A consumer brand needs a robot vacuum and mop for homes with hard floors and rugs. Its customers want floors swept and wiped daily without attention. They complain of wetted rugs, knocked furniture, falls down stairs and robots that get lost in the dark. It is a mid-priced product: cost counts in every choice, but cleaning comes first.

A contract maker builds 300,000 a year. It has moulding halls, a toolroom, board lines and assembly lines, and the usual suppliers of castings, pressings, machined and sintered parts, springs, rubber, textiles, motors and cells.

The robot parks backwards on the brand's existing dock, which gives 14.6 V at 1.8 A, refills water and draws out dust. Seen from above with the front ahead, the rear must offer:
- two contacts, 24 mm apart about the centre, 55 mm high
- an air port 36 mm right of centre, 56 mm high
- an M6 water valve 60.5 mm right, 60 mm high
- a beacon receiver on the centre line, 37 mm high

| Need | Target |
|---|---|
| Plan, with everything that sticks out | at most 400 x 400 mm |
| Height | at most 120 mm |
| Mass | at most 4.6 kg |
| Run time at 35 W mean draw | 105 min |
| Sealed suction at the fan | 7,000 Pa |
| Travel speed | at least 0.25 m/s |
| Mopped strip | at least 240 mm |
| Wet cloth above carpet, unaided | at least 7 mm |
| Dust on board | at least 250 ml |
| Water on board | at least 50 ml |
| Head-on touch that is noticed | at most 5 N |
| Hand pressed on the top deck | 100 N, no damage |
| Life | daily use for 5 years |
| Safety | IEC 60335-2-2, IEC 62133-2 |

The designer's answer:

**What the brief fixes**

The working loads are small: 4.1 kg weighs 40 N, and a hand on the deck adds 100 N. I take all of it on one wheel as the worst case for the running gear. The difficult part is space. Two cleaning systems, a battery and the dock's connections share a 400 mm square.

**1. A round body that turns on the spot**

A D-shaped body reaches corners better. At the 400 mm limit, though, its front corners sweep a radius of 283 mm about the middle, so it must back out of tight places. I choose two half circles of 175.5 mm radius, 6 mm apart, with the drive wheels on the middle line. One side brush reaches 49 mm past the rim and feeds the corners to the roller.

The wheels stand at x = ±125 mm. Between them lies a 165 mm roller, with the battery ahead and the bin above and behind. The mop pads, fan, tank and pump fill the rear. The bin lifts out through the deck, because the dock connections and pads occupy the back.

**2. Finding the way in the dark**

A camera would save height but needs light. A bought lidar under a 71 mm turret brings the height to 106 mm, which the limit allows. The turret slides 1.5 mm against a spring and trips a switch when it meets low furniture. Four cliff sensors look down near the front edge.

**3. Wheels that follow the floor**

Each wheel hangs on an arm that is also its gear case, with the motor on the pivot axis.
- **Speed:** three spur stages give 44/12 x 48/12 x 48/12 = 58.7. The 4,800 rpm motor turns the 70 mm tyre at 82 rpm, or 0.30 m/s.
- **Torque:** 7 mN m x 58.7 at 80% efficiency gives 0.33 N m.
- **Suspension:** the 56 mm arm swings 28° and drops the wheel 25 mm. Its spring pulls 8.5 N on a 24 mm lever, which is 3.7 N at the tyre. The arm's weight brings this to an estimated 4.9 N.
- **Traction:** I estimate that a tyre carries 8.6 N with the pads down. The arm then stays on its upper stop up to (8.6 - 4.9) x 55.3 / 43.8 = 4.7 N of traction. That takes 0.16 N m, half of what the drive gives.
- **Axle:** with 140 N on one wheel, the 5 mm seat beside the inner bush sees 140 x 4.7 / 12.3 = 53.5 MPa. Even 2.5 times that, for its sharp step, stays below the 180 MPa yield of soft C10 steel.

**4. A roller that rests on the floor**

A fixed roller would lose the floor or jam on rugs. This one floats on two 67 mm arms, 2.3 mm down and 5.8 mm up. Its 9,500 rpm motor drives it through 7.3:1, at about 1,300 rpm. A folded rubber bellows joins the moving housing to the bin. Two latches, pinched together, release the guard; they slide across the direction of travel.

**5. Scrubbing, and keeping rugs dry**

A towed cloth is simpler but only wipes. Two 137 mm pads turn in opposite directions at 200 rpm. Each spring presses with 0.157 N/mm x 20.6 mm = 3.2 N. At a friction of 0.8 and a mean radius of 47 mm, a pad needs 0.12 N m, and a little more for its own weight; its 44:1 drive gives 0.21.

A separate lift motor would add a gearbox, a motor bridge and end switches. Instead the pad motor reverses. A wrap spring then holds a guide still, and a cross pin climbs two ramps of 36 mm pitch, lifting the pad 10 mm in 100°. This takes 4.8 x 36 / 2π = 28 N mm, before friction and the pad's own weight.

**6. Air and water**

A bought 45 W blower gives 7,000 Pa. Its air leaves through 162 holes of 2 mm, 509 mm² in all, against 276 mm² at the fan outlet. Rubber grommets carry the fan and foam seals join it to its ducts. One flap on the bin opens to the robot's own suction, and a second opens only to the dock's.

A two-channel peristaltic pump feeds a nozzle above each pad. Holes in the pad disc let the water through to the cloth.

**7. Energy for five years**

Daily use means about 1,800 charges. Ordinary lithium-ion cells would be lighter, but they wear out sooner. The mass limit has room for a 600 g lithium iron phosphate pack of 12.8 V and 5 Ah. Its 64 Wh last 110 minutes at 35 W. It plugs straight onto a blade connector under the main board, behind a 10 A fuse.

**8. A bumper that feels a light touch**

Two springs give 2.9 N after 1 mm, where ribs cut two light beams. The stroke is 4 mm, and the bumper can yaw 0.5° for touches on the flank.

**Making 300,000 a year**

- **Housings:** ABS and PC-ABS, injection moulded, mostly with 2 mm or 1.6 mm walls and 0.6° draft. The chassis around the battery is a V0 grade. Openings face the mould's pull where they can; slides form the side windows and vents.
- **Gear cases and arms:** PA6-GF30, which holds gear centres stiffly. Open tubs with flat lids need few slides.
- **Gears:** acetal and PA6, moulded. One first gear serves all six gearboxes and one second gear serves five.
- **Tyres and roller sleeve:** TPU moulded over the hub; TPE stretched over an extruded ABS core.
- **Metal:** headed axles, turned mop spindles, sawn pad stems, stamped contacts and coiled springs.
- **Flat soft parts:** foam, rubber sheet and microfibre, cut on steel-rule dies.
- **Bought:** motors, fan, lidar, pump, battery, bearings, bushes, sensors, filter, screws and magnets.

**Cables and hoses**

Leads run in lanes beside the bin well, clear of the wheels. Slack loops at the upper shell and the roller module let them be plugged in before closing. The hoses are silicone of 2 mm bore.

**Assembly**

1. Build the wheel, roller, brush and mop drives as modules.
2. Fit the floor sensors to the chassis, then the wheel, brush and mop drives.
3. Add fan, tank, pump, speaker and front sensors, then the main board and lidar.
4. Set the bumper on its springs. Connect the upper shell, lower it and drive eight screws from below.
5. From below, add the roller module, battery, bottom cover and bumper strip.
6. Add caster, brush, pads, bin and lid.

**Service**

Lid and pads are held by magnets, and the caster pulls out. The brush has one screw. With the brush off, nine screws release the bottom cover and give access to the battery.

**Check against the brief**

- Plan: met, 368 x 357 mm with the brush's sweep.
- Height: met, 106 mm.
- Mass: met, 4.1 kg.
- Run time: met with a new pack, 110 min at 35 W. An aged pack with 80% of its capacity gives 88 min; the buyer must say whether 105 min has to last five years, which takes 6 Ah. Full fan power alone draws 45 W, so a run at full suction is much shorter.
- Suction: met by the fan's rating, without margin, so its supplier must guarantee it; suction at the floor is to be tested.
- Speed: met, 0.30 m/s.
- Mopped strip: met, 275 mm overall. The pads leave a gap of about 1 mm between them.
- Cloth above carpet: not shown on pile; 10 mm at the axis and about 8 mm at the rim with all play taken up. Wheels that sink over 1 mm bring this below 7 mm, so sinking must be measured on rugs and the ramps raised to suit. Whether the pads stay up with their motors off is to be tested; if not, the motors must hold them.
- Dust: met by volume, about 400 ml inside. How much of it fills before suction falls is to be tested.
- Water: met, 19 cm² x 35 mm = 66 ml between outlet and overflow.
- Touch: met head-on at the bumper, 2.9 N from the springs, leaving 2.1 N for friction. At the turret the spring reaches 0.61 N/mm x 7.5 mm = 4.6 N; with friction that is close to the limit, so it is to be tested, as are flank touches.
- 100 N on the deck and both standards: to be tested.
- Five-year life: not shown. 105 min a day makes 3,200 h, beyond most small brushed motors; their makers must prove the brushes' life, or brushless ones replace them.
- Stairs: stopping at an edge from 0.30 m/s is to be tested. No cliff sensor guards the rear, so the controller must reverse only over floor just crossed.
- Dock positions: met; contacts 24 mm apart, 55 high; port 36 right, 56 high; valve 60.5 right, 60 high; receiver central, 37 high.
- Cost: not costed.

Weak spots that stay open:
- The 22 mm caster will struggle at tall door sills. The buyer must name the height to be crossed.
- The pads stand 15 mm outside the rear wall, unguarded. They need a guard, which isn't in the model yet.
- At full speed the robot carries 0.18 J and the bumper springs absorb 0.013 J. The controller must therefore slow it to 0.05 m/s, or 0.005 J, when the front sensor sees something ahead. Whatever the sensor misses still drives the bumper onto its stops, which need rubber buffers sized for 0.17 J.

design.py (build123d, millimetres) builds the pieces and their assembly, and ends with product, the parts list, where each made piece names the folder of its shop programs. Its other words: bodies: what moves as one, the first standing still; joins: how the copies of a body hold; joints: a tree, each at 0 in the pose drawn; stops: copies that meet at the end of a range; loops: pins that close a linkage; couples: gears, screws, belts and cables; followers: pushed along until they touch; rolls: how it runs on the floor; springs: their two ends; cables: drawn only; order: each copy with the way it comes from, and how far; show: about six seconds of the product at work; along: threaded on before the wire is fixed; bends: pressed aside as the other moves; limbs: a latch, tab or flap that bends as part of its piece; yearly: how many are made in a year; spec: the ratings, loads, sizes and flows of such a product; drives: what moves each axis. Part 1 of 4:

FILE: design.py
"""Round robot vacuum and mop: two sprung drive wheels, a floating roller, a side brush, two lifting mop pads and a lidar.
The origin lies on the floor between the drive wheels. The front is -y, the robot's left is +x."""
import math

from build123d import *


# ---- Moulding
WALL, THIN, DRAFT = 2.0, 1.6, 0.6
LEAN = math.tan(math.radians(DRAFT))
PLAY, PRESS, PIN_PRESS, KNURL_PRESS = 0.2, 0.06, 0.02, 0.05  # on the diameter: running fit, and press fits of plastics, dowel pins and knurled shafts
BOSS, PILOT, CLEAR, HEAD = 6.2, 2.3, 3.3, 6.4  # for 2.9 thread-forming screws
SMALL_BOSS, SMALL_PILOT, SMALL_CLEAR, SMALL_HEAD = 4.8, 1.75, 2.5, 4.6  # for 2.2 thread-forming screws
COLLAR = 7  # across the head of a 2.2 collar screw
SEAT_LAND = 2.9
SIDES = (1, -1)  # left, right

# ---- Outline and heights
R = 175.5
FRONT, REAR = (0, -3), (0, 3)  # centres of the bumper and of the rear wall
BUMPER_END, SHELL_START = 6.5, 13.5
UNDER, FLOOR, FLOOR_TOP = 12, 20.4, 23  # underside of the bottom cover; the chassis floor
SKIRT, CEILING, DECK, TOP, RIM, HEIGHT = 20, 76.5, 78.5, 81, 85, 106
DECK_R, PANEL_R, SEAM, GAP = 159, 160.3, -19, 0.4
GLOSS_X = -43
CHASSIS_R, CHASSIS_REAR_R, COVER_R, COVER_REAR_R = 167, 171, 165.5, 172.5
COLUMNS = [(s * x, y) for x, y in ((30, -126.5), (90, -60), (142, 84)) for s in SIDES] + [(38, 162), (-70, 148)]
COLUMN_TOP = 66.5
COVER_SCREWS = [(61.5, -131), (-61.5, -131), (107, -82), (-87, -70), (102, 18.5), (-102, 18.5), (0, 46), (155.5, 51), (-155.5, 51)]
COVER_SEAT, COVER_TIP, BEVEL_R = 15, 18, 165.4
COVER_PLUG, COVER_PLUG_D, COVER_PLUG_THICK = (-142.5, 82), 5.6, 0.8
MAGNETS = [(123, -5), (-123, -5), (0, 152)]
LID_NOTCH = (150, 10, 3)  # in the deck's edge, for a finger under the lid: x, y, depth
DECK_PEGS = [(-25, -30), (35, -28), (130, -35), (95, -95), (45, -122), (-28, -115)]
GLOSS_PEGS = [(-56, -52), (-56, -118), (-128, -36), (-110, -78)]
STAKE, STAKE_HEAD = 2.6, (4.6, 1)
BUTTON, BUTTON_TRAVEL, BUTTON_FLOAT = 21.5, 0.4, 0.3  # the float keeps tolerances from pressing the switch
BUTTONS = [(GLOSS_X - BUTTON * k, SEAM - BUTTON / 2) for k in (0.5, 1.5)]
KEY_BOARD_Z, KEY_SCREWS = 67, [(-92, -30), (-37, -30)]
VENT_PITCH, VENT_Z = 4.2, 45
EXHAUST, SPEAKER = (18, 9, 2.0, 29), (8, 8, 1.8, 162)  # columns, rows, hole, direction from +x
REAR_PANEL = (82, 28, 68, 8)  # half width, bottom, top, corner
CONTACT_X, CONTACT_Z, CONTACT_Y, CONTACT = 12, 55, 177.1, (10, 14, 8, 0.5)  # width, height, leg, strip
CONTACT_BEND, CONTACT_GRIP = 1, 0.15  # inner radius; how far the panel spreads each leg
VALVE, DOCK_EYE, VALVE_Y = (-60.5, 60), (0, 37), 161.8  # x, z; the face of the valve's nut

# ---- Bumper
BUMPER_Z, BUMPER_EDGE, BEVEL, BUMPER_FLANGE, BUMPER_TRAVEL = 18, 75, 36, 74, 4
WINDOW, WINDOW_Z = (56, 23), 50
STRIP_SCREW_R, STRIP_ANGLES = 170.3, (25, 58, 88.5)
GUIDE_PEGS, GUIDE_PEG, BUFFER_X = [(s * 100, -115) for s in SIDES], 6, (33.5, 95)
SPRING_X, SPRING_Z, SPRING_FRONT, SPRING_SEAT, SPRING_PEG = 45, 31, -166.5, -140.5, 13
TRIP_X, TRIP_Y, TRIP, BUMPER_YAW = 58, -150.5, 1, 0.5  # a rib cuts the beam after 1 mm; a push on a flank yaws the bumper, and moves one rib 1.7
BEAM_SENSOR = (12, 6, 10, 5)  # width, depth, height, slot
SWITCH, LEVER_HINGE, LEVER_TIP, LEVER_TURN = (4.8, 4, 8.6), (-0.4, 8.1), (-2.5, 3.2), 22  # width, depth, length; y, z

# ---- Turret and lidar
TURRET, TURRET_D, TURRET_SKIRT, TURRET_POST_R = (0, -69), 71, 94, 32
TURRET_HOLE, TURRET_TRAVEL = 76, 1.5  # the turret floats, and trips a switch where it meets low furniture
TURRET_FLANGE, TURRET_GUIDE_X, TURRET_GUIDE_Z = 74.7, 44, 71
TURRET_SEAT, TURRET_SWITCH, RETURN_LENGTH, RETURN_Z = -17, (-12, -22.5), 12, 73.4
LIDAR_Z, LIDAR_TOP, LIDAR_MOTOR = 67, 74, (0, -124)
LIDAR_POSTS = [(s * x, y) for x, y in ((33, -51), (26, -100)) for s in SIDES]

# ---- Gears: module, teeth, shift. Heights count from the motor's face. Teeth and pins are greased before a case is shut
PINION_12, PINION_16, IDLER = (0.5, 12, 0.3), (0.5, 16, 0.3), (0.5, 20, 0.3)
FIRST_WHEEL, FIRST_PINION = (0.5, 44, -0.3), (0.6, 12, 0.3)
SECOND_WHEEL, SECOND_PINION = (0.6, 48, -0.3), (0.8, 12, 0.3)
FINAL_48, FINAL_38, ROLLER_FINAL = (0.8, 48, -0.3), (0.8, 38, -0.3), (0.6, 32, -0.3)
BACKLASH = 0.08  # of a module, off each tooth
CASE_WALL, CASE_DEPTH, STACK, STACK_HEIGHT, FINAL_Z, FINAL_WIDTH = 1.8, 14, 3.8, 9, 4, 4.8
CASE_OUTER = CASE_DEPTH + CASE_WALL
PIN, PIN_Z, GATED_HUB = 2, 0.8, 8.4  # the hub's gate lies outside the thrust face
IDLER_BUSH = (2.02, 4, 8)  # the idler runs at 7600 rpm
MOTOR_D, MOTOR_BOSS, MOTOR_HOLES, MOTOR_365, MOTOR_395 = 27.7, 10, 16, 32.6, 47  # 365 and 395 cans, two M2.5

# ---- Drive wheels
WHEEL_D, TYRE_WIDTH, WHEEL_X, HUB_D, TREAD, BLOCKS = 70, 22, 125, 60, 2, 16
SIPE = 0.5  # width and depth of the cuts that divide each block into studs
ARM_X, ARM_ANGLE, ARM_DROP = 137, 9, 28
BARREL_D, TRUNNION_D, PEG_R, PEG_D = 32, 8, 25, 5
HOUSING_X, HOUSING_ROOF, HOUSING_TOP, WHEEL_SPRING_X, SPRING_POST, HOOK_Z = 110, 64, 74, 143.3, 30, 69.6
HOUSING_SCREWS, HOUSING_EAR = [(102, -73.5), (118, 43.5), (146, 43.5)], 3
AXLE_D, AXLE_SEAT, AXLE_COLLAR, BUSH = 6, 5, 6.6, (6, 9, 6)  # bush to ISO 2795
DROP_SWITCH_X, TRUNNION_END = 151.4, 159.6

# ---- Caster
CASTER, CASTER_WELL, CASTER_ROOF, CASTER_D, CASTER_WIDTH, TRAIL, STEM_D = (0, -141), 43.6, 35, 22, 16, 7.5, 5
CASTER_AXLE, CASTER_BUSH = 3, (5, 8, 12)
GRIP_RING, GRIP_GROOVE = (5.4, 0.45), 4  # outside and wire: it closes into its groove when the caster is pulled out by hand

# ---- Roller
ROLLER_Y, ROLLER_Z, ROLLER_D, ROLLER_X, VANES, TWIST = -18, 18.3, 36.6, (-81, 84), 8, 60
CORE_D, CORE_BORE, SLEEVE_BORE, DRIVE_HEX = 20, 16, 19.6, 7  # the sleeve is stretched onto its core
TROUGH_Z, TROUGH_X, TROUGH_R, TROUGH_REAR = 14.6, (-104, 89.7), 22, 9
FLOAT_X, FLOAT_Y, FLOAT_Z, FLOAT_D, ROLLER_TILT = 77, -85, 17.6, 5, 16
FLOAT_DROP, FLOAT_LIFT, FLOAT_ARM_Z, FLOAT_STOP_Y = 2, 5, 15.8, -52  # the roller rests on the floor, and follows it 2.3 mm down and 5.8 up
GUARD_X, GUARD_Y, GUARD_Z, MOUTH = 106, (-46, 12.5), 4, (-81.5, 85.5, -33, -3)
GUARD_CORNER, GUARD_ROUND, GUARD_WINDOWS = [(-106, -40.5), (-88, -46)], 5, (-91, 97)
GUARD_BANDS, GUARD_RELIEF = [(-105.4, -102), (-100.5, -97.5), (-96, -84.8), (88, 90.5), (92, 105.4)], 0.6
LATCH_MIDDLE, LATCH_X, LATCH_WIDTH, LATCH_END, FINGER_X, HOOK_X = 4, 31, 11, 17.5, 54, (-52, -18, 26, 60)  # latches and finger recesses count from the middle
LATCH_TRAVEL, LATCH_HOOK, LATCH_GAP = 2.6, 2, 27  # the latches are pinched together against one spring
ROLLER_SCREWS = [(-41.5, 18.1), (5.6, 18.1)]  # y, z
SUCTION_X, SUCTION_Y, SUCTION_SLOPE = (-15, 45), (-6, 6), 31.4  # y + z on the 45 degree face
ROLLER_SOCKET, ROLLER_SOCKET_HEIGHT = (31, -15.7), 6

# ---- Side brush
BRUSH, BRUSH_Z, BRUSH_R, BRUSH_ARMS, BRUSH_TURN = (-113, -94), 39.2, 79, 3, -80
BRUSH_SHAFT, BRUSH_HEX, BRUSH_BUSH = 7, 5.5, (7, 10, 8)  # bush to ISO 2795
BRUSH_EARS, BRUSH_CASE_SCREWS = [(18.5, -14), (37.5, 39.5), (-21.5, -4)], [(-5.2, 18.4), (31.7, -1)]

# ---- Mop pads
PAD_X, PAD_Y, PAD_D, PAD_HOLE, PAD_THICK, DISC_D, PAD_RECESS = 69, 104, 137, 28, 5, 128, 144
TAPE, WATER_HOLE = 0.5, 8  # each half of the hook-and-loop tape
MOP_Z, LIFT, SINK, LIFT_PITCH, LIFT_PIN_Z = 41.5, 10, 3, 36, 46.5  # a pad can sink below the floor, so that the floor carries its spring
SPINDLE_D, SPINDLE_Z, SPINDLE_TOP, PAD_HEX, STEM_Z, MOP_JOURNAL, LIFT_PIN = 10, 9.5, 50, 6, (4.6, 26), 15, (3, 26)
SPIGOT_D, SPIGOT_HEIGHT = 7.8, 2  # in the bore of the pad's spring
CAM_BORE, CAM_D, CAM_TOP, DRUM_D, CAP_TOP = 18, 23, 60.5, 29.8, 74
CLUTCH_WIRE, CLUTCH_TURNS, CLUTCH_PITCH, CLUTCH_BEND, CLUTCH_TANG = 0.8, 5, 0.85, 1.2, 3.5  # it holds 200 N mm, where lifting takes 55, and drags 9 the other way
MOP_EARS, MOP_CASE_SCREWS = [(-6, -32), (30, 17), (-20, 17.5)], [(-12.8, -20.3), (19, 13.5)]

# ---- Bin, air and water
BIN_X, BIN_Y, BIN_Z, BIN_RIM, BIN_SLOPE = (-70, 100), (-9, 72), 28, 76.6, 46
BIN_MIDDLE, GRIP = sum(BIN_X) / 2, 52
BIN_PLAY, WELL_REAR = 1.1, 73.7  # the bin comes down ahead of its seal, and is pushed against it on the last 6 mm
BIN_LATCH_BACK, BIN_LATCH_TRAVEL, BIN_LATCH_HOOK = 12.4, 2.2, 1.5
DOOR_X, DOOR_Y, DOOR_HINGE, DOOR_PIN, DOOR_THICK, DOOR_TURN = 93, (-4.5, 67.5), (95.3, 75.2), 2.6, 1.8, 96  # the bin's left end opens
DOOR_WINDOW = [(20.5, 32), (54, 32), (54, 67), (0, 67), (0, 52.5)]  # y, z
CATCH_X, CATCH_Y, BIN_GUIDES = 79, 48, (26, 58)
FILTER_X, FILTER_Z, FILTER_DEPTH = (-8, 88), (31, 73), 14
FAN, FAN_D, FAN_Z, FAN_INLET, FAN_EAR_Z = (12, 121), 68, (26, 54), 28, 33
FAN_OUTLET_X, FAN_OUTLET, GROMMET = 45, (134.5, 153.5, 38, 52.5), (4.5, 6.5, 9, 1.5)  # y and z of the outlet; bore, groove, flange and its thickness
FAN_DUCT_X, FAN_DUCT_Z, EMPTYING_X, EMPTYING_Z, LINTEL_Z = (-10, 72), 57, (-52, -15), 44.5, 70
FAN_DUCT = [(FAN_DUCT_X[0], 60), (FAN_DUCT_X[1], 60), (FAN_DUCT_X[1], 80), (48, 90), (30, 142), (FAN_DUCT_X[0], 142)]
EMPTYING_PORT, HOOD_Y, HOOD_Z = (-50, -22.5, 46.3, 66.5), 49, 44  # the hood makes the dock draw from the bin's floor
EMPTYING_DUCT = [(EMPTYING_X[0], 50), (EMPTYING_X[1], 50), (EMPTYING_X[1], 96), (-24, 110), (-24, 134), (-20.5, 146), (-20.5, 200), (EMPTYING_X[0], 200)]
EXHAUST_X, EXHAUST_END, EXHAUST_FLOORS, PLENUM_ANGLE = FAN_OUTLET_X + 1.9, 50, (34.4, 44.5, 25.4), 42  # floors at the fan, over the mop drive and behind the grille
EXHAUST_DUCT = [(EXHAUST_X, 130), (58, 130), (84, 124), (108, 120.5), (117, 112), (118, 96), (128, 84), (140, EXHAUST_END), (190, EXHAUST_END), (190, 165), (87, 165), (87, 148.5), (70, 157), (EXHAUST_X, 157)]
EXHAUST_INLET = [(40, 120), (56.5, 120), (56.5, 141), (68, 145), (68, 170), (40, 170)]
TANK = [(-107, 25), (-77, 25), (-77, 77), (-134, 77), (-134, 50), (-107, 50)]
TANK_TOP, TANK_SCREWS, TANK_PORTS = 68, [(-88, 19.5), (-140, 62)], [(-127, 30), (-117, 64)]
OVERFLOW, OVERFLOW_D = (-92, 62), 8.6  # a standpipe vents the tank, and spills onto the pad
STUB, STUB_BORE, TUBE = 2.8, 1.4, 3.5  # for silicone tube of 2 mm bore
PUMP, PUMP_D, PUMP_EAR_Z, NOZZLES = (-127, 99), 18, 31, [(-25, 82), (25, 82)]

# ---- Electrics
BATTERY, BATTERY_X, BATTERY_Y, BAY_ROOF = (136, 66, 34), 2, -82, 48.8  # two rows of two 32650 cells, 130 x 64.4, and the protection board on their end
BATTERY_PAD, BATTERY_PAD_THICK = (-40, 36, -22, 22), 1.2  # in a gap of 0.8
CONNECTOR, CONNECTOR_TIP = (52, BATTERY_Y), 42.3  # it hangs under the main board, and enters a socket in the cusp between the rows of cells
BOARD_X, BOARD_Y, BOARD_Z, BOARD_THICK = 68, (-120, -57), 56.5, 1.6
BOARD_SCREWS = [(s * 63, y) for y in (-112, -62) for s in SIDES]
PLUGS = {  # on the main board: x, y, turn, JST series, pins
    "left wheel": (63.5, -76, 90, "PH", 7), "fan": (63.5, -92.5, 90, "PH", 6), "left pad": (63.5, -104, 90, "PH", 2), "roller": (51, -61.5, 0, "PH", 6), "dock": (37.5, -61.5, 0, "PH", 4),
    "side brush": (-63.5, -104, 270, "PH", 2), "pump": (-63.5, -96.5, 270, "PH", 2), "right pad": (-63.5, -89, 270, "PH", 2), "right wheel": (-63.5, -76, 270, "PH", 7),
    "speaker": (-54.5, -61.5, 0, "PH", 2), "buttons": (-43.5, -61.5, 0, "GH", 6), "lidar": (27, -115, 180, "GH", 4), "front sensor": (-27, -115, 180, "GH", 4), "carpet": (-36.5, -107.5, 180, "GH", 3),
    **{f"{side} {name}": (s * x, -115, 180, "GH", 3) for side, s in zip(("left", "right"), SIDES) for name, x in (("front cliff", 36.5), ("bumper", 45.2), ("side cliff", 53.9))}}
LANE_X, LANE_Z, OVERHEAD = 107.8, (64, 67, 70.5), 73  # the harness: beside the wheel housings, and under the deck
DROP_PINS, DROP_LEAD_Y, DROP_LEAD_Z = (6, -2), -30.5, 75  # a drop switch's leads: from pins 7 (signal) and 3 (ground), over the spring and behind the bumper's flange
KEY_PLUG, TURRET_PLUG = (-64.5, -24), (-46, -36)  # under the button board
CLIFFS, CLIFF = [(154.5, 18), (154.5, -18), (156, 63.5), (156, -63.5)], (28, 8)  # radius, angle from the front
CARPET, CARPET_D = (-30, -137), 10
CLIFF_EAR, CARPET_EAR, SENSOR_EAR_Z, LEAD_HOLE = (0, 9.6), (-8.5, 3), (16, 17.5), 7.2  # a sensor's plug passes the hole
SENSOR_SCREWS, SENSOR_Z = [(11, -149), (-11, -149)], 42
SPEAKER_R, DIRT_SENSOR = 165, (-79, -13.5)


# ---- Plane geometry
def polar(r, angle, at=(0, 0)):
    return (at[0] + r * math.cos(math.radians(angle)), at[1] + r * math.sin(math.radians(angle)))


def bearing_of(a, b):
    return math.degrees(math.atan2(b[1] - a[1], b[0] - a[0]))


def apart(a, b):
    """Centre distance of two gears."""
    return a[0] * ((a[1] + b[1]) / 2 + a[2] + b[2])


def case_radius(gear):
    return gear[0] * (gear[1] / 2 + 1 + gear[2]) + 0.7 + CASE_WALL


def train(pinion, final, angles):
    """Axes of final gear, second gear, first gear and motor."""
    second = polar(apart(final, SECOND_PINION), angles[0])
    first = polar(apart(SECOND_WHEEL, FIRST_PINION), angles[1], second)
    return [(0, 0), second, first, polar(apart(FIRST_WHEEL, pinion), angles[2], first)]


WHEEL_TRAIN = train(PINION_12, FINAL_48, (180, 180, 180))
MOP_TRAIN = train(PINION_16, FINAL_48, (-60, 14, 80))
BRUSH_TRAIN = train(PINION_16, FINAL_38, (35, 52, -85))
ROLLER_TRAIN = [(-sum([0, apart(ROLLER_FINAL, FIRST_PINION), apart(FIRST_WHEEL, IDLER), apart(IDLER, PINION_16)][:k]), 0) for k in (1, 2, 3, 4)]
ARM_PIVOT = WHEEL_TRAIN[3]
ARM_LENGTH = -ARM_PIVOT[0]
PIVOT = polar(ARM_LENGTH, 180 - ARM_ANGLE, (0, WHEEL_D / 2))  # y, z
PEG = polar(PEG_R, 90 + ARM_ANGLE + ARM_DROP / 2, ARM_PIVOT)
PEG_UP, PEG_DOWN = (polar(PEG_R, 90 + k * ARM_DROP / 2, PIVOT) for k in (1, -1))  # y, z at the two stops
ARM_SCREWS, ROLLER_CASE_SCREWS = [(-26, 19.5), (-26, -19.5), (17, 16.5)], [(-22, 13), (-22, -13)]
FAN_SCREWS = [polar(FAN_D / 2 + 6.5, a, FAN) for a in (130, 200, 305)]
FAN_POST_TOP = FAN_EAR_Z + WALL + GROMMET[3]
PUMP_EAR = polar(PUMP_D / 2 + 4, 60)
PUMP_SCREW = (PUMP[0] + PUMP_EAR[0], PUMP[1] + PUMP_EAR[1])
TURRET_POSTS = [polar(TURRET_POST_R, a, TURRET) for a in (-90, 30, 150)]
TURRET_GUIDES = [(s * TURRET_GUIDE_X, TURRET[1]) for s in SIDES]
STEM_TOP = CASTER_ROOF + CASTER_BUSH[2]
STRIP_SCREWS = [polar(STRIP_SCREW_R, s * a - 90, FRONT) for a in STRIP_ANGLES for s in SIDES]
LIFT_TURN, SINK_TURN = 360 * LIFT / LIFT_PITCH, 360 * SINK / LIFT_PITCH


def frame(origin, x_dir, z_dir):
    return Plane(origin=origin, x_dir=x_dir, z_dir=z_dir).location


ARM_FRAME = {s: frame((s * ARM_X, 0, WHEEL_D / 2), (0, *polar(1, -ARM_ANGLE)), (s, 0, 0)) for s in SIDES}
MOP_FRAME = {s: frame((s * PAD_X, PAD_Y, MOP_Z), (s, 0, 0), (0, 0, -1)) for s in SIDES}
BRUSH_FRAME = frame((*BRUSH, BRUSH_Z), (1, 0, 0), (0, 0, -1))
ROLLER_FRAME = frame((TROUGH_X[1], ROLLER_Y, ROLLER_Z), (0, *polar(1, ROLLER_TILT - 90)), (1, 0, 0))
ROLLER_EARS = [tuple((ROLLER_FRAME.inverse() * Pos(TROUGH_X[1], y, z)).position)[:2] for y, z in ROLLER_SCREWS]
MOP_SCREWS = [(s * (PAD_X + x), PAD_Y - y) for s in SIDES for x, y in MOP_EARS]
BRUSH_SCREWS, BRUSH_SCREW_HEADS = ([(BRUSH[0] + x, BRUSH[1] - y) for x, y in points] for points in (BRUSH_EARS, BRUSH_CASE_SCREWS))
CLIFF_PLACES = [Pos(*polar(r, a - 90)) * Rot(0, 0, a) for r, a in CLIFFS]
CLIFF_HOLES = [(s * x, y) for x, y in ((37.5, -148), (137, -80)) for s in SIDES]
FLOOR_SENSOR_SCREWS = [tuple(place.position)[:2] for place in (*(place * Pos(*CLIFF_EAR) for place in CLIFF_PLACES), Pos(*CARPET) * Pos(*CARPET_EAR))]


def both(points):
    """The points and their mirror images on the robot's other side."""
    return [(s * x, y) for s in SIDES for x, y in points]


# ---- Sketches
def upward(shape):
    return [face if face.normal_at().Z > 0 else -face for face in shape.faces()]


def poly(points, r=0):
    clockwise = sum((b[0] - a[0]) * (b[1] + a[1]) for a, b in zip(points, [*points[1:], points[0]])) > 0
    with BuildSketch() as sketch:
        Polygon(*(points[::-1] if clockwise else points), align=None)
        if r:
            fillet(sketch.vertices(), r)
    return Sketch(upward(sketch.sketch))


def rect(x0, x1, y0, y1, r=0):
    return poly([(x0, y0), (x1, y0), (x1, y1), (x0, y1)], r)


def discs(points, d):
    with BuildSketch() as sketch:
        with Locations(*points):
            Circle(d / 2)
    return sketch.sketch


def disc(d, at=(0, 0)):
    return discs([at], d)


def ring(inner, outer, at=(0, 0)):
    return disc(outer, at) - disc(inner, at)


def shrunk(sketch, by):
    return offset(sketch, -by, kind=Kind.INTERSECTION, mode=Mode.PRIVATE) if by else sketch


def hexagon(across_flats):
    return poly([polar(across_flats / math.sqrt(3), 60 * k) for k in range(6)])


def wedge(start, end, at=(0, 0)):
    return poly([at, polar(500, start, at), polar(500, (start + end) / 2, at), polar(500, end, at)])


def hull(circles):
    """The outline of a band drawn round circles, each (centre, radius)."""
    order = []
    for angle in range(360):
        x, y = polar(1, angle + 0.3)
        outermost = max(circles, key=lambda c: c[0][0] * x + c[0][1] * y + c[1])
        if outermost not in order[-1:]:
            order.append(outermost)
    order = order[:-1] if order[0] == order[-1] else order
    pairs = list(zip(order, order[1:] + order[:1]))
    turns = [bearing_of(a, b) - math.degrees(math.acos((ra - rb) / math.dist(a, b))) for (a, ra), (b, rb) in pairs]
    with BuildSketch() as sketch:
        with BuildLine():
            for k, ((a, ra), (b, rb)) in enumerate(pairs):
                middle = turns[k - 1] + (turns[k] - turns[k - 1]) % 360 / 2
                ThreePointArc(polar(ra, turns[k - 1], a), polar(ra, middle, a), polar(ra, turns[k], a))
                Line(polar(ra, turns[k], a), polar(rb, turns[k], b))
        make_face()
    return Sketch(upward(sketch.sketch))


def slot(a, b, width):
    return hull([(a, width / 2), (b, width / 2)])


def teeth(module, count, shift):
    """An involute spur gear of 20 degrees, with a tooth on +x."""
    pressure = math.radians(20)
    base, root, tip = module * count / 2 * math.cos(pressure), module * (count / 2 - 1.25 + shift), module * (count / 2 + 1 + shift)

    def half(r):
        roll = math.acos(min(1, base / r))
        return math.degrees((math.pi / 2 + 2 * shift * math.tan(pressure) - BACKLASH) / count + math.tan(pressure) - pressure - math.tan(roll) + roll)

    start, pitch = max(base, root), 360 / count
    flank, edges = (start, (start + tip) / 2, tip), []
    for k in range(count):
        for way in (-1, 1):
            edges.append(Edge.make_three_point_arc(*(polar(r, k * pitch + way * half(r)) for r in flank)))
            if root < start:
                edges.append(Edge.make_line(*(polar(r, k * pitch + way * half(r)) for r in (root, start))))
        edges.append(Edge.make_line(polar(tip, k * pitch - half(tip)), polar(tip, k * pitch + half(tip))))
        edges.append(Edge.make_line(polar(root, k * pitch + half(root)), polar(root, (k + 1) * pitch - half(root))))
    return Sketch(upward(Face(Wire(edges))))


# ---- Features, used inside BuildPart
ADD, CUT, KEEP, LOOSE = Mode.ADD, Mode.SUBTRACT, Mode.INTERSECT, Mode.PRIVATE


def pad(sketch, z0, z1, draft=DRAFT, mode=ADD, plane=Plane.XY):
    """Extrudes a sketch from z0, where it has its size, to z1, narrowing by the draft."""
    body = extrude(upward(sketch), abs(z1 - z0), dir=(0, 0, 1), taper=draft, mode=LOOSE)
    body = plane.location * Pos(0, 0, z0) * (body if z1 > z0 else body.mirror(Plane.XY))
    if mode != LOOSE:
        add(body, mode=mode)
    return body


def plate(sketch, z0, z1, mode=ADD, plane=Plane.XY):
    return pad(sketch, z0, z1, 0, mode, plane)


def pocket(sketch, z0, z1, draft=DRAFT, plane=Plane.XY):
    return pad(sketch, z0, z1, draft, CUT, plane)


def holes(points, d, z0, z1, plane=Plane.XY):
    return plate(discs(points, d), z0, z1, CUT, plane)


def pilots(points, d, mouth, floor):
    """Drafted holes that have their size halfway down."""
    return pocket(discs(points, d + abs(mouth - floor) * LEAN), mouth, floor)


def seat(d, mouth, floor, at=(0, 0)):
    """A press seat: a straight land above its floor, and a lead-in from there to its mouth."""
    land = floor + math.copysign(SEAT_LAND, mouth - floor)
    turned([(0, floor), (d / 2, floor), (d / 2, land), (d / 2 + abs(mouth - land) * 3 * LEAN + 0.1, mouth), (0, mouth)], at, CUT)


def rib_grid(region, z0, z1, root=1.5, pitch=16):
    """Crossed ribs that fill a region, from their root at z0."""
    bounds = region.bounding_box()
    (x0, y0, _), (x1, y1, _) = bounds.min, bounds.max
    stations = lambda low, high: [pitch * (k + 0.5) for k in range(math.ceil(low / pitch - 0.5), math.floor(high / pitch + 0.5))]
    ribs = [rect(x - root / 2, x + root / 2, y0 - 2, y1 + 2) for x in stations(x0, x1)] + [rect(x0 - 2, x1 + 2, y - root / 2, y + root / 2) for y in stations(y0, y1)]
    first, *others = (pad(rib, z0, z1, mode=LOOSE) for rib in ribs)
    return [rib for rib in ((first + others) & pad(region, z0, z1, mode=LOOSE)).solids() if rib.volume > 10 * abs(z1 - z0)]


def across(sketch, x0, x1, mode=ADD):
    """Extrudes a section, drawn in y and z, along x."""
    return plate(sketch, x0, x1, mode, Plane.YZ)


def fore_aft(sketch, y0, y1, mode=ADD, draft=0):
    """Extrudes a section, drawn in x and z, along y."""
    return pad(sketch, -y0, -y1, draft, mode, Plane.XZ)


def turned(section, at=(0, 0), mode=ADD):
    """Revolves a section, drawn in r and z, about the upright through a point."""
    section = poly(section) if isinstance(section, list) else section
    body = Pos(*at) * revolve(Plane.XZ.location * section.face(), Axis.Z, mode=LOOSE)
    if mode != LOOSE:
        add(body, mode=mode)
    return body


def other_hand(piece, plane=Plane.XZ):
    with BuildPart() as part:
        add(piece.mirror(plane))
    return part.part


def wall_radius(z, inset=0):
    """Radius of the drafted outer wall at a height."""
    return R - inset - (z - SKIRT) * LEAN


def wall_band(outer, inner, centre, mode=LOOSE):
    """A ring that follows the outer wall, between two depths under its skin."""
    return turned([(wall_radius(z, inset), z) for z, inset in ((SKIRT, inner), (SKIRT, outer), (CEILING, outer), (CEILING, inner))], centre, mode)


# ---- Chassis
SKIN = 2.5  # wall of bumper and rear wall
RIB = 2.5  # root of the tall walls
HOUSING_OUTLINE = [(110, -74.5), (148, -74.5), (155.4, -70.4), (158.2, -62), (158.2, 39), (110, 39)]
HOUSING_ROOM = [(112, -72.5), (147.5, -72.5), (153.8, -69), (156.2, -61.7), (156.2, 37), (112, 37)]
WHEEL_WELL = [(112.5, -56), (156, -56), (156, 22), (139.5, 22), (139.5, 36.5), (112.5, 36.5)]
WHEEL_OPENING = [(112.5, -55), (146, -55), (156.5, -47), (156.5, 19), (140, 19), (140, 34), (112.5, 34)]
BRIDGE_X, BRIDGE_Z = (-64, 20), BAY_ROOF - 0.4
HANGING_BOSSES = both(HOUSING_SCREWS) + TANK_SCREWS
WELL_FOOT, WELL_SLOPE = 14.5, BIN_SLOPE - 3.8  # y at which the slope ends; y + z on its underside


def sided(points, side):
    return [(side * x, y) for x, y in points]


def battery_bay(grow=0):
    return Pos(BATTERY_X, BATTERY_Y) * rect(-BATTERY[0] / 2 - 0.7 - grow, BATTERY[0] / 2 + 0.7 + grow, -BATTERY[1] / 2 - 0.6 - grow, BATTERY[1] / 2 + 0.6 + grow, 2 + grow)


def connector_outline(grow=0):
    x, y = CONNECTOR
    return rect(x - 8 - grow, x + 8 + grow, y - 2.4 - grow, y + 2.4 + grow, 0.5 + grow)


def under_slope(rise=0):
    return poly([(-20, FLOOR_TOP), (WELL_FOOT, FLOOR_TOP), (WELL_FOOT, WELL_SLOPE + rise - WELL_FOOT), (-20, WELL_SLOPE + rise + 20)])


def bellows_passage():
    return rect(SUCTION_X[0] - 7, SUCTION_X[1] + 7, -8.6, WELL_FOOT + 3.5)


def under_floor():
    """Where nothing lies between the floor and the bottom cover."""
    front = [poly(sided([(84, -52), (98, -52), (98, -72), (126, -88), (126, -100), (100, -124), (52, -138), (36, -134), (36, -121), (72, -121), (72, -96), (84, -96)], s)) for s in SIDES]
    rear = poly([(-108, 19), (108, 19), (108, 41), (150, 41), (150, 62), (-150, 62), (-150, 41), (-108, 41)]) - discs(both([(PAD_X, PAD_Y)]), PAD_RECESS + 2 * WALL + 2) - rect(-20, 20, 54, 70)
    return rear + front - bellows_passage() - disc(22, BRUSH) - disc(12, TANK_SCREWS[1]) - discs(COLUMNS, 9.6) - discs(COVER_SCREWS, HEAD + 2 * THIN + 1) - discs(HANGING_BOSSES, BOSS - 1) - discs(FLOOR_SENSOR_SCREWS, 13) - discs(BRUSH_SCREW_HEADS, 7)


def well_block():
    return pad(rect(BIN_X[0] - 3.1, BIN_X[1] + 3.1, BIN_Y[0] - 3.1, WELL_REAR + RIB, 7), FLOOR_TOP, CEILING - 0.2, mode=LOOSE)


def bin_well():
    with BuildPart() as well:
        add(well_block())
        # Ribs guide the bin at its ends
        ribs = [rect(x + way * 0.25, x + way * 5, y - 1, y + 1) for x, way in zip(BIN_X, (-1, 1)) for y in BIN_GUIDES]
        room = pad(rect(BIN_X[0] - BIN_PLAY, BIN_X[1] + BIN_PLAY, BIN_Y[0] - BIN_PLAY, WELL_REAR + (CEILING - FLOOR_TOP) * LEAN, 5) - ribs, CEILING, FLOOR_TOP, mode=LOOSE)
        sloped = WELL_SLOPE + WALL * math.sqrt(2)
        add(room - across(poly([(-20, 0), (WELL_FOOT + WALL, 0), (WELL_FOOT + WALL, sloped - WELL_FOOT - WALL), (-20, sloped + 20)]), -120, 120, LOOSE), mode=CUT)
        across(under_slope(), -120, 120, CUT)
        y = BIN_Y[0]
        for x in (BIN_X[0] + 20, BIN_X[1] - 20):  # ramps that push it against its seal
            across(poly([(y - 1.5, sloped - y + 1), (y + 0.15, sloped - y - 0.65), (y + 0.08, 60), (y - 1.5, 63)]), x - 1, x + 1)
        plate(bellows_passage(), FLOOR_TOP, CEILING, CUT)
        for (x0, x1), z in ((FAN_DUCT_X, FAN_DUCT_Z), (EMPTYING_X, EMPTYING_Z)):
            pocket(rect(x0 - 0.2, x1 + 0.2, WELL_REAR - 3, WELL_REAR + 6), CEILING, z - 0.2)
        pocket(rect(BIN_MIDDLE - 14, BIN_MIDDLE + 14, BIN_Y[0] - 5, BIN_Y[0]), CEILING, 71)  # for the bin's latch
    return well.part

def make_chassis():
    with BuildPart() as chassis:
        outline = disc(2 * CHASSIS_R, REAR) + (disc(2 * CHASSIS_REAR_R, REAR) & rect(-200, 200, 18, 200)) + disc(CASTER_WELL + 2 * WALL + 1, CASTER)
        plate(outline + [poly(sided(HOUSING_OUTLINE, s)) for s in SIDES], FLOOR, FLOOR_TOP)
        # Walls behind the bumper, and the rear rim
        band = ring(2 * (CHASSIS_R - RIB), 2 * CHASSIS_R - 0.2, REAR)
        arcs = [(-102.5, -77.5), (-65.5, -47), (-133, -114.5), (-9, 10), (170, 189)]
        pad(Sketch([(band & wedge(a, b, REAR)).face() for a, b in arcs]), FLOOR_TOP, BUMPER_FLANGE - 0.2)
        pocket(rect(-25, 25, -170, -150), CEILING, SENSOR_Z - 1)
        band = ring(2 * (CHASSIS_REAR_R - RIB), 2 * CHASSIS_REAR_R - 0.2, REAR)
        pad(band & wedge(PLENUM_ANGLE + 1, 168, REAR), FLOOR_TOP, FLOOR_TOP + 3)
        pad(band & wedge(PLENUM_ANGLE + 2, 59, REAR), FLOOR_TOP, EXHAUST_FLOORS[1] - 1)
        pad(band & wedge(121, 146, REAR), FLOOR_TOP, BUMPER_FLANGE - 0.2)
        add(bin_well())
        bay, well, roof = BATTERY_Y + BATTERY[1] / 2, BIN_Y[0] - 1, BAY_ROOF + WALL
        across(poly([(bay, BRIDGE_Z), (well - 0.2, BRIDGE_Z), (well, roof + 2), (well - 1.5, roof + 4), (well - 2, roof), (bay, roof)]), *BRIDGE_X)  # bridge over the roller
        # Battery bay and caster dome, both open below
        pad(battery_bay(WALL), FLOOR_TOP, BAY_ROOF + WALL)
        pad(disc(CASTER_WELL + 2 * WALL, CASTER), FLOOR_TOP, CASTER_ROOF + WALL)
        pad(rect(-9.5, 9.5, CASTER[1] + CASTER_WELL / 2 - 2, CASTER[1] + CASTER_WELL / 2 + 3), FLOOR_TOP, CASTER_ROOF + WALL)  # web between the two
        pocket(battery_bay(), FLOOR, BAY_ROOF)
        pocket(disc(CASTER_WELL, CASTER), FLOOR, CASTER_ROOF)
        pad(disc(CASTER_BUSH[1] + 4, CASTER), CASTER_ROOF + WALL, STEM_TOP + THIN)
        for k in range(8):  # ribs carry the caster's boss to the dome's wall
            pad(Pos(*CASTER) * Rot(0, 0, 22.5 + 45 * k) * rect(5, CASTER_WELL / 2 + 1.4, -0.8, 0.8), CASTER_ROOF + WALL, SENSOR_Z - 0.4)
        holes([CASTER], CASTER_BUSH[1] - PRESS, CASTER_ROOF, STEM_TOP)
        holes([CASTER], GRIP_RING[0] + 0.8, STEM_TOP, STEM_TOP + THIN)
        # Hollow columns for the upper shell
        pad(discs(COLUMNS, 11.6), FLOOR_TOP, COLUMN_TOP)
        pocket(discs(COLUMNS, 7.8), FLOOR, COLUMN_TOP - WALL)
        holes(COLUMNS, CLEAR, COLUMN_TOP - WALL, COLUMN_TOP)
        # Saddles under the wheel arms' pivots
        for s in SIDES:
            pad(rect(s * HOUSING_X, s * (HOUSING_X + WALL), PIVOT[0] - 15.8, PIVOT[0] + 15.8), FLOOR_TOP, PIVOT[1] - 10)
            pad(rect(s * 156.1, s * 158.1, PIVOT[0] - 3.9, PIVOT[0] + 3.9), FLOOR_TOP, PIVOT[1] - 2.6)
            across(disc(BARREL_D + 0.4, PIVOT), s * 105, s * 115, CUT)
            across(disc(TRUNNION_D + PLAY, PIVOT), s * 155, s * 160, CUT)
        # Seats of the bumper's springs and sensors, of the pump and the speaker
        for s in SIDES:
            pad(rect(s * SPRING_X - 6, s * SPRING_X + 6, SPRING_SEAT - 0.1, SPRING_SEAT + WALL), FLOOR_TOP, SPRING_Z + 5)
            pad(rect(s * SPRING_X - 0.8, s * SPRING_X + 0.8, SPRING_SEAT + 1, SPRING_SEAT + 7), FLOOR_TOP, SPRING_Z + 3)
            fore_aft(disc(4.8, (s * SPRING_X, SPRING_Z)), SPRING_SEAT + 0.5, SPRING_SEAT - SPRING_PEG)
            plate(rect(s * SPRING_X - 2.8, s * SPRING_X + 2.8, SPRING_SEAT - SPRING_PEG - 0.6, SPRING_SEAT - 0.1), FLOOR, FLOOR_TOP, CUT)
            plate(Pos(s * TRIP_X, TRIP_Y) * beam_sensor_plan(1.3), FLOOR, FLOOR_TOP + 2)
            plate(Pos(s * TRIP_X, TRIP_Y) * beam_sensor_plan(0.05), FLOOR_TOP, FLOOR_TOP + 2, CUT)
        plate(ring(PUMP_D + PLAY, PUMP_D + 2 * THIN, PUMP), FLOOR_TOP, FLOOR_TOP + 3)
        pad(Pos(*REAR) * Rot(0, 0, SPEAKER[3]) * rect(SPEAKER_R - 2.2, SPEAKER_R, -9, 9), FLOOR_TOP, VENT_Z + 9)
        for y in (28, 66):  # ledges that carry the harness past the bin well
            pad(rect(BIN_X[1] + 2, HOUSING_X - 0.6, y - 1.2, y + 1.2), FLOOR_TOP, LANE_Z[0] - 1.3)
        pad(discs(NOZZLES, STUB + 0.1), FLOOR_TOP, FLOOR_TOP + 5)
        holes(NOZZLES, STUB_BORE, FLOOR, FLOOR_TOP + 5)
        # Screw bosses: points, root, top, floor of the pilot hole
        for points, root, top, floor in ((MOP_SCREWS, FLOOR_TOP, MOP_Z - CASE_WALL, FLOOR_TOP + 3), (BRUSH_SCREWS, FLOOR_TOP, BRUSH_Z - CASE_WALL, FLOOR_TOP + 1),
                                         (BOARD_SCREWS, roof, BOARD_Z, BAY_ROOF + 0.7), (LIDAR_POSTS, roof, LIDAR_Z, roof + 3),
                                         (SENSOR_SCREWS, CASTER_ROOF + WALL, SENSOR_Z, CASTER_ROOF), ([PUMP_SCREW], FLOOR_TOP, PUMP_EAR_Z, FLOOR_TOP - 0.3)):
            pad(discs(points, BOSS), root, top)
            pilots(points, PILOT, top, floor)
        pad(discs(HANGING_BOSSES, BOSS), FLOOR, UNDER + 2.6)
        pilots(HANGING_BOSSES, PILOT, UNDER + 2.6, FLOOR_TOP)
        pad(discs(COVER_SCREWS, BOSS), FLOOR, COVER_SEAT + WALL)
        pad(discs(COVER_SCREWS, BOSS), FLOOR_TOP, FLOOR_TOP + WALL)
        pilots(COVER_SCREWS, PILOT, COVER_SEAT + WALL, FLOOR_TOP + WALL)
        # Posts for the fan's grommets
        pad(discs(FAN_SCREWS, 7.2), FLOOR_TOP, FAN_EAR_Z - GROMMET[3])
        pocket(discs(FAN_SCREWS, 3.8), FLOOR, FAN_POST_TOP - 9.2)
        pad(discs(FAN_SCREWS, GROMMET[0]), FAN_EAR_Z - GROMMET[3], FAN_POST_TOP)
        pilots(FAN_SCREWS, SMALL_PILOT, FAN_POST_TOP, FAN_POST_TOP - 8)
        # Bosses and pegs of the floor sensors
        plate(discs(FLOOR_SENSOR_SCREWS, SMALL_BOSS), SENSOR_EAR_Z[1], FLOOR)
        pilots(FLOOR_SENSOR_SCREWS, SMALL_PILOT, SENSOR_EAR_Z[1], FLOOR_TOP)
        pad(discs([tuple(place.position)[:2] for place in CLIFF_PLACES], 3), FLOOR, SENSOR_EAR_Z[0] + 0.2)
        # Openings in the floor
        openings = rect(-108.5, 108.5, GUARD_Y[0] - 0.3, WELL_FOOT) + bellows_passage() + [rect(s * FLOAT_X - 3.5, s * FLOAT_X + 3.5, FLOAT_Y + 2, -40) for s in SIDES]
        plate(openings + [poly(sided(WHEEL_WELL, s), 2) for s in SIDES], FLOOR, FLOOR_TOP, CUT)
        holes(both([(PAD_X, PAD_Y)]), 28.6, FLOOR, FLOOR_TOP)
        holes([BRUSH], 15, FLOOR, FLOOR_TOP)
        holes(BRUSH_SCREW_HEADS, SMALL_HEAD + 0.6, FLOOR, FLOOR_TOP)
        holes([*CLIFF_HOLES, CARPET], LEAD_HOLE, FLOOR, FLOOR_TOP)
        holes([OVERFLOW], OVERFLOW_D + 0.5, FLOOR, FLOOR_TOP)
        plate(connector_outline(0.3), BAY_ROOF, roof, CUT)
        # Ribs on the floor and under it; the bin stands on the low ones
        inside, bosses = disc(2 * (CHASSIS_R - RIB) + 1, REAR), discs(COVER_SCREWS, BOSS - 1)
        add([*rib_grid(inside & poly([(71.5, -88), (71.5, -122), (76, -122), (76, -160), (130, -160), (130, -88)]), FLOOR_TOP, FLOOR_TOP + 22, 1.8),
             *rib_grid(rect(BIN_X[1] + 7, 127, 50, 76), FLOOR_TOP, FLOOR_TOP + 22, 1.8),
             *rib_grid(rect(BIN_X[0] - 1.5, 84, 22, 68) - bosses, FLOOR_TOP, BIN_Z), *rib_grid(under_floor(), FLOOR, UNDER + WALL + 0.6)])
    return chassis.part


def switch_socket(x, y, grow=0.05):
    """Plan of a microswitch whose front face lies at y."""
    return rect(x - SWITCH[0] / 2 - grow, x + SWITCH[0] / 2 + grow, y - grow, y + SWITCH[1] + grow)


def beam_sensor_plan(grow=0):
    width, depth = BEAM_SENSOR[:2]
    return rect(-width / 2 - grow, width / 2 + grow, -depth / 2 - grow, depth / 2 + grow)


def guard_plan(grow=0):
    """The guard's ends and its cut corner; its section gives the front and the back."""
    (x0, y0), (x1, y1) = GUARD_CORNER
    front = 2 * y1 - y0
    return shrunk(poly([(x0, y0), (2 * x1 - x0, front), (GUARD_X, front), (GUARD_X, 30), (x0, 30)]), -grow)


def cover_outline(inset=0):
    tip = PAD_Y - math.sqrt((PAD_RECESS / 2 + COVER_TIP) ** 2 - PAD_X ** 2)  # centre of the round between the pads
    front = disc(2 * (COVER_R - inset), (0, 0.5)) & rect(-200, 200, -200, 30)
    rear = disc(2 * (COVER_REAR_R - inset), REAR) & rect(-200, 200, SHELL_START + 2 + inset, 88 - inset)
    return front + rear - discs(both([(PAD_X, PAD_Y)]), PAD_RECESS + 2 * inset) - (poly([(0, tip), (PAD_X, PAD_Y), (-PAD_X, PAD_Y)]) - disc(2 * (COVER_TIP - inset), (0, tip)))


def rear_bevel(inset=0):
    """What is taken off the cover's lower edge behind the bumper."""
    r, z = BEVEL_R - 0.4 * inset, UNDER + inset
    return turned([(r - inset, UNDER), (r + 15, UNDER), (r + 15, z + 15)], REAR, LOOSE) & plate(rect(-200, 200, SHELL_START + 2 - inset, 200), 0, 40, LOOSE)


def make_bottom_cover():
    floor = UNDER + WALL
    with BuildPart() as cover:
        pad(cover_outline(), FLOOR, UNDER, 2)
        add(pad(cover_outline(WALL), FLOOR, floor, 2, LOOSE) - rear_bevel(WALL), mode=CUT)
        pad(discs(COVER_SCREWS, HEAD + 2 * THIN), floor, COVER_SEAT + WALL)
        add(rear_bevel(), mode=CUT)
        for s in SIDES:  # bearings of the roller housing, and the rib that stops its arms
            for x in (s * FLOAT_X - 4, s * FLOAT_X + 4):
                pad(rect(x - 1.2, x + 1.2, FLOAT_Y - 5, FLOAT_Y + 5), floor, FLOOR - 0.1)
            plate(rect(s * FLOAT_X - 4, s * FLOAT_X + 4, FLOAT_STOP_Y - WALL, FLOAT_STOP_Y), floor, FLOAT_ARM_Z - (FLOAT_STOP_Y - FLOAT_Y) * math.tan(math.radians(FLOAT_DROP)))
            across(slot((FLOAT_Y, FLOAT_Z), (FLOAT_Y, 30), FLOAT_D + PLAY), s * FLOAT_X - 6, s * FLOAT_X + 6, CUT)
        plate(battery_bay(0.9) - battery_bay(-0.4), floor, floor + 3)
        plate(Sketch([place * rect(-CLIFF[0] / 2 - 1.3, CLIFF[0] / 2 + 1.3, -CLIFF[1] / 2 - 1.3, CLIFF[1] / 2 + 1.3, 3).face() for place in CLIFF_PLACES]), floor, floor + 1)
        plate(disc(CARPET_D + 2.6, CARPET), floor, floor + 1)
        plate(Sketch([place * cliff_outline(PLAY / 2).face() for place in CLIFF_PLACES]), UNDER, floor + 1, CUT)
        holes([CARPET], CARPET_D + PLAY, UNDER, floor + 1)
        holes(COVER_SCREWS, HEAD, UNDER, COVER_SEAT)
        holes(COVER_SCREWS, CLEAR, COVER_SEAT, FLOOR)
        opening = rect(-GUARD_X - 2, GUARD_X + 2, GUARD_Y[0] - 1.6, GUARD_Y[1] + 1.5, 1.5) & guard_plan(2.1)
        plate(opening + [Pos(LATCH_MIDDLE, 0) * rect(s * (LATCH_X - LATCH_WIDTH / 2 - 1), s * FINGER_X, 0, LATCH_END + 1, 2) for s in SIDES], UNDER, floor, CUT)
        holes([COVER_PLUG], COVER_PLUG_D + 0.2, UNDER, UNDER + COVER_PLUG_THICK)
        for s in SIDES:
            plate(poly(sided(WHEEL_OPENING, s), 2), UNDER, floor, CUT)
        holes([CASTER], CASTER_WELL - 0.6, UNDER, floor)
        holes([BRUSH], 12, UNDER, floor)
    return cover.part


def make_cover_plug():
    with BuildPart() as plug:
        plate(disc(COVER_PLUG_D), 0, COVER_PLUG_THICK)
    return plug.part


# ---- Upper shell and deck
def vent_holes(columns, rows, d, direction):
    """A field of holes, evenly spaced round the wall and drawn in y and z."""
    angles = [direction + math.degrees((i - (columns - 1) / 2) * VENT_PITCH / R) for i in range(columns)]
    return discs([(polar(R, angle, REAR)[1], VENT_Z + (j - (rows - 1) / 2) * VENT_PITCH) for angle in angles for j in range(rows)], d)


def rear_window(grow=0):
    half, bottom, top, corner = REAR_PANEL
    return rect(-half - grow, half + grow, bottom - grow, top + grow, corner + grow)


def button_hole(grow=0):
    return rect(GLOSS_X - 2 * BUTTON - grow, GLOSS_X + grow, SEAM - BUTTON - grow, SEAM + grow)


def end_of_shell(thickness):
    lean = (RIM - SKIRT) * LEAN / 2
    return poly([(SHELL_START - lean, SKIRT), (SHELL_START + thickness - lean, SKIRT), (SHELL_START + thickness + lean, RIM), (SHELL_START + lean, RIM)])


SHELL_RIM = [(wall_radius(DECK), DECK), (168, RIM), (164.5, RIM), (162.6, DECK)]


def lid_notches(grow=0):
    x, y, _ = LID_NOTCH
    return Sketch([rect(s * (x - grow), s * 200, SEAM - grow, y + grow, 3 + grow).face() for s in SIDES])


def make_upper_shell():
    with BuildPart() as shell:
        turned([(R - SKIN, SKIRT), (R, SKIRT), *SHELL_RIM, (DECK_R - 1, DECK), (DECK_R - 1, CEILING), (164.2, CEILING), (165.8, 82), (168, 82), (wall_radius(77.6, SKIN), 77.6)], REAR)
        closed = turned([(168.3, SKIRT), (R - 1, SKIRT), (wall_radius(78, 1), 78), (167.8, 83.5), (165, 83.5), (163.4, CEILING), (167.7, CEILING)], REAR, LOOSE)
        add(closed & across(end_of_shell(WALL), -200, 200, LOOSE))
        across(end_of_shell(400), -200, 200, KEEP)
        plate(disc(2 * DECK_R, REAR), CEILING, DECK)
        fore_aft(rear_window(), 140, 190, CUT)
        plate(lid_notches(THIN) & disc(2 * DECK_R, REAR), CEILING - LID_NOTCH[2] + 0.4, CEILING)
        plate(lid_notches(), DECK - LID_NOTCH[2], DECK, CUT)
        # The turret's opening, its guide posts, and the seats of its spring and switch
        holes([TURRET], TURRET_HOLE, CEILING, DECK)
        pad(discs(TURRET_GUIDES, SMALL_BOSS), CEILING, TURRET_GUIDE_Z)
        pilots(TURRET_GUIDES, SMALL_PILOT, TURRET_GUIDE_Z, DECK)
        pad(rect(-2.1, 2.1, TURRET_SEAT - 0.03, TURRET_SEAT + THIN), CEILING, RETURN_Z - 2)
        plate((switch_socket(*TURRET_SWITCH, 1.2) & rect(-50, 50, TURRET_SWITCH[1], 0)) - switch_socket(*TURRET_SWITCH), CEILING - 2, CEILING)
        # Seats of the lid
        plate(discs(MAGNETS, 20), CEILING - 0.8, CEILING)
        plate(discs(MAGNETS, 9), CEILING - 2, CEILING)
        holes(MAGNETS, 17, DECK - 0.8, DECK)
        holes(MAGNETS, 6.05, DECK - 2.9, DECK)
        # Bosses and pegs underneath
        pad(discs(COLUMNS, BOSS), CEILING, COLUMN_TOP)
        pilots(COLUMNS, PILOT, COLUMN_TOP, CEILING)
        pad(discs(KEY_SCREWS, SMALL_BOSS), CEILING, KEY_BOARD_Z + BOARD_THICK)
        pilots(KEY_SCREWS, SMALL_PILOT, KEY_BOARD_Z + BOARD_THICK, CEILING)
        plate(discs(GUIDE_PEGS, GUIDE_PEG), CEILING, CEILING - 3)
        holes(GUIDE_PEGS, GUIDE_PEG - 3.4, CEILING - 3, CEILING)
        # Tongues that locate the three ducts for welding, and dams that shut the hollow rim at the exhaust duct's ends
        tongues = Sketch([face for duct in (FAN_DUCT, EMPTYING_DUCT, EXHAUST_DUCT) for face in (shrunk(poly(duct), THIN + 0.1) - shrunk(poly(duct), THIN + 1.3)).faces()])
        plate(tongues & (disc(2 * DECK_R - 4, REAR) - rect(-100, 100, -200, WELL_REAR + 3)), CEILING - 1.2, CEILING)
        hollow = turned([(163.4, CEILING), (R - 1.5, CEILING), (R - 1.5, 78), (167.8, 83.5), (165, 83.5)], REAR, LOOSE)
        for dam in (rect(140, 180, EXHAUST_END, EXHAUST_END + THIN), Pos(*REAR) * Rot(0, 0, 58.6) * rect(160, 180, -0.8, 0.8)):
            add(hollow & pad(dam, RIM, CEILING - 1, mode=LOOSE))
        for x0, x1 in (FAN_DUCT_X, EMPTYING_X):  # lintels that back the bin's seal across their mouths
            pad(rect(x0 + THIN + 0.1, x1 - THIN - 0.1, WELL_REAR + 0.6, WELL_REAR + 2.2), CEILING, LINTEL_Z)
        # Openings
        plate(rect(BIN_X[0] - 0.7, BIN_X[1] + 0.7, BIN_Y[0] - BIN_PLAY, WELL_REAR + 0.6, 5), CEILING, DECK, CUT)
        plate(button_hole(), CEILING, DECK, CUT)
        holes(DECK_PEGS + GLOSS_PEGS, STAKE + 0.25, CEILING, DECK)
        for s, field in zip(SIDES, (EXHAUST, SPEAKER)):
            across(vent_holes(*field), s * 120, s * 180, CUT)
    return shell.part


def make_lid():
    with BuildPart() as lid:
        plate(disc(2 * PANEL_R, REAR) & rect(-200, 200, SEAM + GAP / 2, 200), DECK + 0.2, TOP)
        chamfer(lid.faces().sort_by(Axis.Z)[-1].edges(), 0.4)
        plate(discs(MAGNETS, 16.6) - discs(MAGNETS, 13.6) + discs(MAGNETS, 9), DECK - 0.8, DECK + 0.2)
        holes(MAGNETS, 6.05, DECK - 0.8, DECK + 1.3)
    return lid.part


def deck_panel(outline, pegs, staked):
    with BuildPart() as panel:
        plate(disc(2 * PANEL_R, REAR) & outline, DECK, TOP)
        chamfer(panel.faces().sort_by(Axis.Z)[-1].edges(), 0.4)
        head, high = STAKE_HEAD
        if staked:
            plate(discs(pegs, STAKE), CEILING, DECK)
            plate(discs(pegs, head), CEILING - high, CEILING)
        else:
            pad(discs(pegs, STAKE), DECK, CEILING - high * (head / STAKE) ** 2 - 0.1)
    return panel.part


def make_deck_panel(staked=True):
    return deck_panel(rect(GLOSS_X + GAP / 2, 200, -200, SEAM - GAP / 2) - disc(TURRET_HOLE, TURRET), DECK_PEGS, staked)


def make_gloss_panel(staked=True):
    return deck_panel(rect(-200, GLOSS_X - GAP / 2, -200, SEAM - GAP / 2) - button_hole(GAP / 2), GLOSS_PEGS, staked)


def make_button():
    half, shoulder = BUTTON / 2 - 0.15, CEILING - BUTTON_FLOAT
    foot = shoulder - 1.4
    with BuildPart() as button:
        pad(rect(-half, half, -half, half, 0.6), shoulder, TOP, 1)
        plate(rect(-half, half, -half - 1.6, half + 1.6, 0.6), foot, shoulder)
        pocket(rect(-half + 1.4, half - 1.4, -half + 1.4, half - 1.4, 0.5), foot, TOP - THIN, 1)
        pad(disc(2.6), TOP - THIN, KEY_BOARD_Z + BOARD_THICK + 5, 1)  # presses the switch
    return button.part


def make_turret_cap():
    outer = TURRET_D / 2
    posts = [polar(TURRET_POST_R, a) for a in (-90, 30, 150)]
    with BuildPart() as cap:
        pad(disc(TURRET_D), TURRET_SKIRT, HEIGHT, 1)
        fillet(cap.edges().sort_by(Axis.Z)[-1], 1.5)
        pocket(disc(TURRET_D - 2 * WALL), TURRET_SKIRT, HEIGHT - WALL, 1)
        post = pad(rect(29.3, outer - 0.6, -2.3, 2.3), HEIGHT - WALL, RIM, mode=LOOSE)
        add([Rot(0, 0, a) * post for a in (-90, 30, 150)])
        pilots(posts, SMALL_PILOT, RIM, RIM + 10)
    return cap.part


TRAY_END = TURRET_SEAT - TURRET[1] + 2


def spring_tray(grow=0):
    return rect(-2.55 - grow, 2.55 + grow, TURRET_SEAT - TURRET[1] - RETURN_LENGTH - grow, TRAY_END + 2 * (grow == 0))


def make_turret_base():
    """The ring on which the cap stands. It slides under the deck, on two posts."""
    top, outer = TURRET_FLANGE + THIN, TURRET_HOLE / 2 - TURRET_TRAVEL - 0.2
    x, tab = TURRET_SWITCH[0], TURRET_SWITCH[1] - TURRET[1] + LEVER_TIP[0] - 0.2
    with BuildPart() as base:
        turned([(outer - WALL, TURRET_FLANGE), (40.5, TURRET_FLANGE), (40.5, top), (outer, top), (outer - 0.15, RIM - 0.5), (outer - 0.65, RIM), (29.2, RIM), (29.2, RIM - WALL), (outer - WALL - 0.1, RIM - WALL)])
        holes([polar(TURRET_POST_R, a) for a in (-90, 30, 150)], SMALL_CLEAR, RIM - WALL, RIM)
        for s in SIDES:
            ends = (s * TURRET_GUIDE_X, -PLAY / 2), (s * TURRET_GUIDE_X, PLAY / 2 - TURRET_TRAVEL)
            plate(rect(s * 38, s * TURRET_GUIDE_X, -4.4, 2.9), TURRET_FLANGE, top)
            pad(slot(*ends, SMALL_BOSS + 3.4), top, TURRET_GUIDE_Z + 0.2)
            pocket(slot(*ends, SMALL_BOSS + PLAY), top, TURRET_GUIDE_Z)
        pad(spring_tray(1.4), top, RETURN_Z - 3.9)
        pocket(spring_tray(), top, RETURN_Z - 2.5)
        plate(rect(x - 3, x + 3, 36, tab), TURRET_FLANGE, top)  # presses the switch
        pad(rect(x - 3, x + 3, tab - THIN, tab), TURRET_FLANGE, TURRET_GUIDE_Z + 0.5)
    return base.part


def make_rear_panel():
    width, height, _, strip = CONTACT
    with BuildPart() as panel:
        add(wall_band(0, SKIN, REAR) & fore_aft(rear_window(-0.15), 140, 190, LOOSE))
        border = rear_window(3) - rear_window(-2) + rect(EMPTYING_X[0], EMPTYING_PORT[1] + WALL, EMPTYING_Z, REAR_PANEL[2])
        add(wall_band(SKIN, SKIN + THIN, REAR) & fore_aft(border, 140, 190, LOOSE))
        fore_aft(rect(*EMPTYING_PORT, 3), 140, 190, CUT)
        for x in (CONTACT_X, -CONTACT_X):
            fore_aft(rect(x - width / 2 - 2.5, x + width / 2 + 2.5, CONTACT_Z - height / 2 - 2.5, CONTACT_Z + height / 2 + 2.5), CONTACT_Y - 2.6, CONTACT_Y - 0.4)
            fore_aft(rect(x - width / 2 - 0.6, x + width / 2 + 0.6, CONTACT_Z - height / 2 - 0.7, CONTACT_Z + height / 2 + 0.7), CONTACT_Y, 190, CUT)
            for way in (1, -1):
                z = CONTACT_Z + way * (height / 2 - strip + CONTACT_GRIP)
                fore_aft(rect(x - width / 2 - 0.1, x + width / 2 + 0.1, z, z + way * 1.15), 140, 190, CUT)
                fore_aft(rect(x - width / 2 - 0.1, x + width / 2 + 0.1, z - way * CONTACT_BEND, z + way), CONTACT_Y - CONTACT_BEND, 190, CUT)
        add(fore_aft(disc(13.4, VALVE), 172, VALVE_Y, LOOSE, DRAFT) & wall_band(1, 30, REAR))
        fore_aft(disc(10.5, VALVE), 172, VALVE_Y + WALL, CUT, DRAFT)
        fore_aft(disc(6.3, VALVE) + disc(7.15, DOCK_EYE), 140, 190, CUT)
    return panel.part


def make_charging_contact():
    width, height, leg, strip = CONTACT
    with BuildPart() as contact:
        section = rect(-leg - 5, strip, -height / 2, height / 2, CONTACT_BEND + strip) - rect(-leg - 6, 0, strip - height / 2, height / 2 - strip, CONTACT_BEND)
        across(section & rect(-leg, 1, -height, height), -width / 2, width / 2)
    return contact.part


# ---- Bumper
def front_window(grow=0):
    reach = (WINDOW[0] - WINDOW[1]) / 2
    return slot((-reach, WINDOW_Z), (reach, WINDOW_Z), WINDOW[1] + 2 * grow)
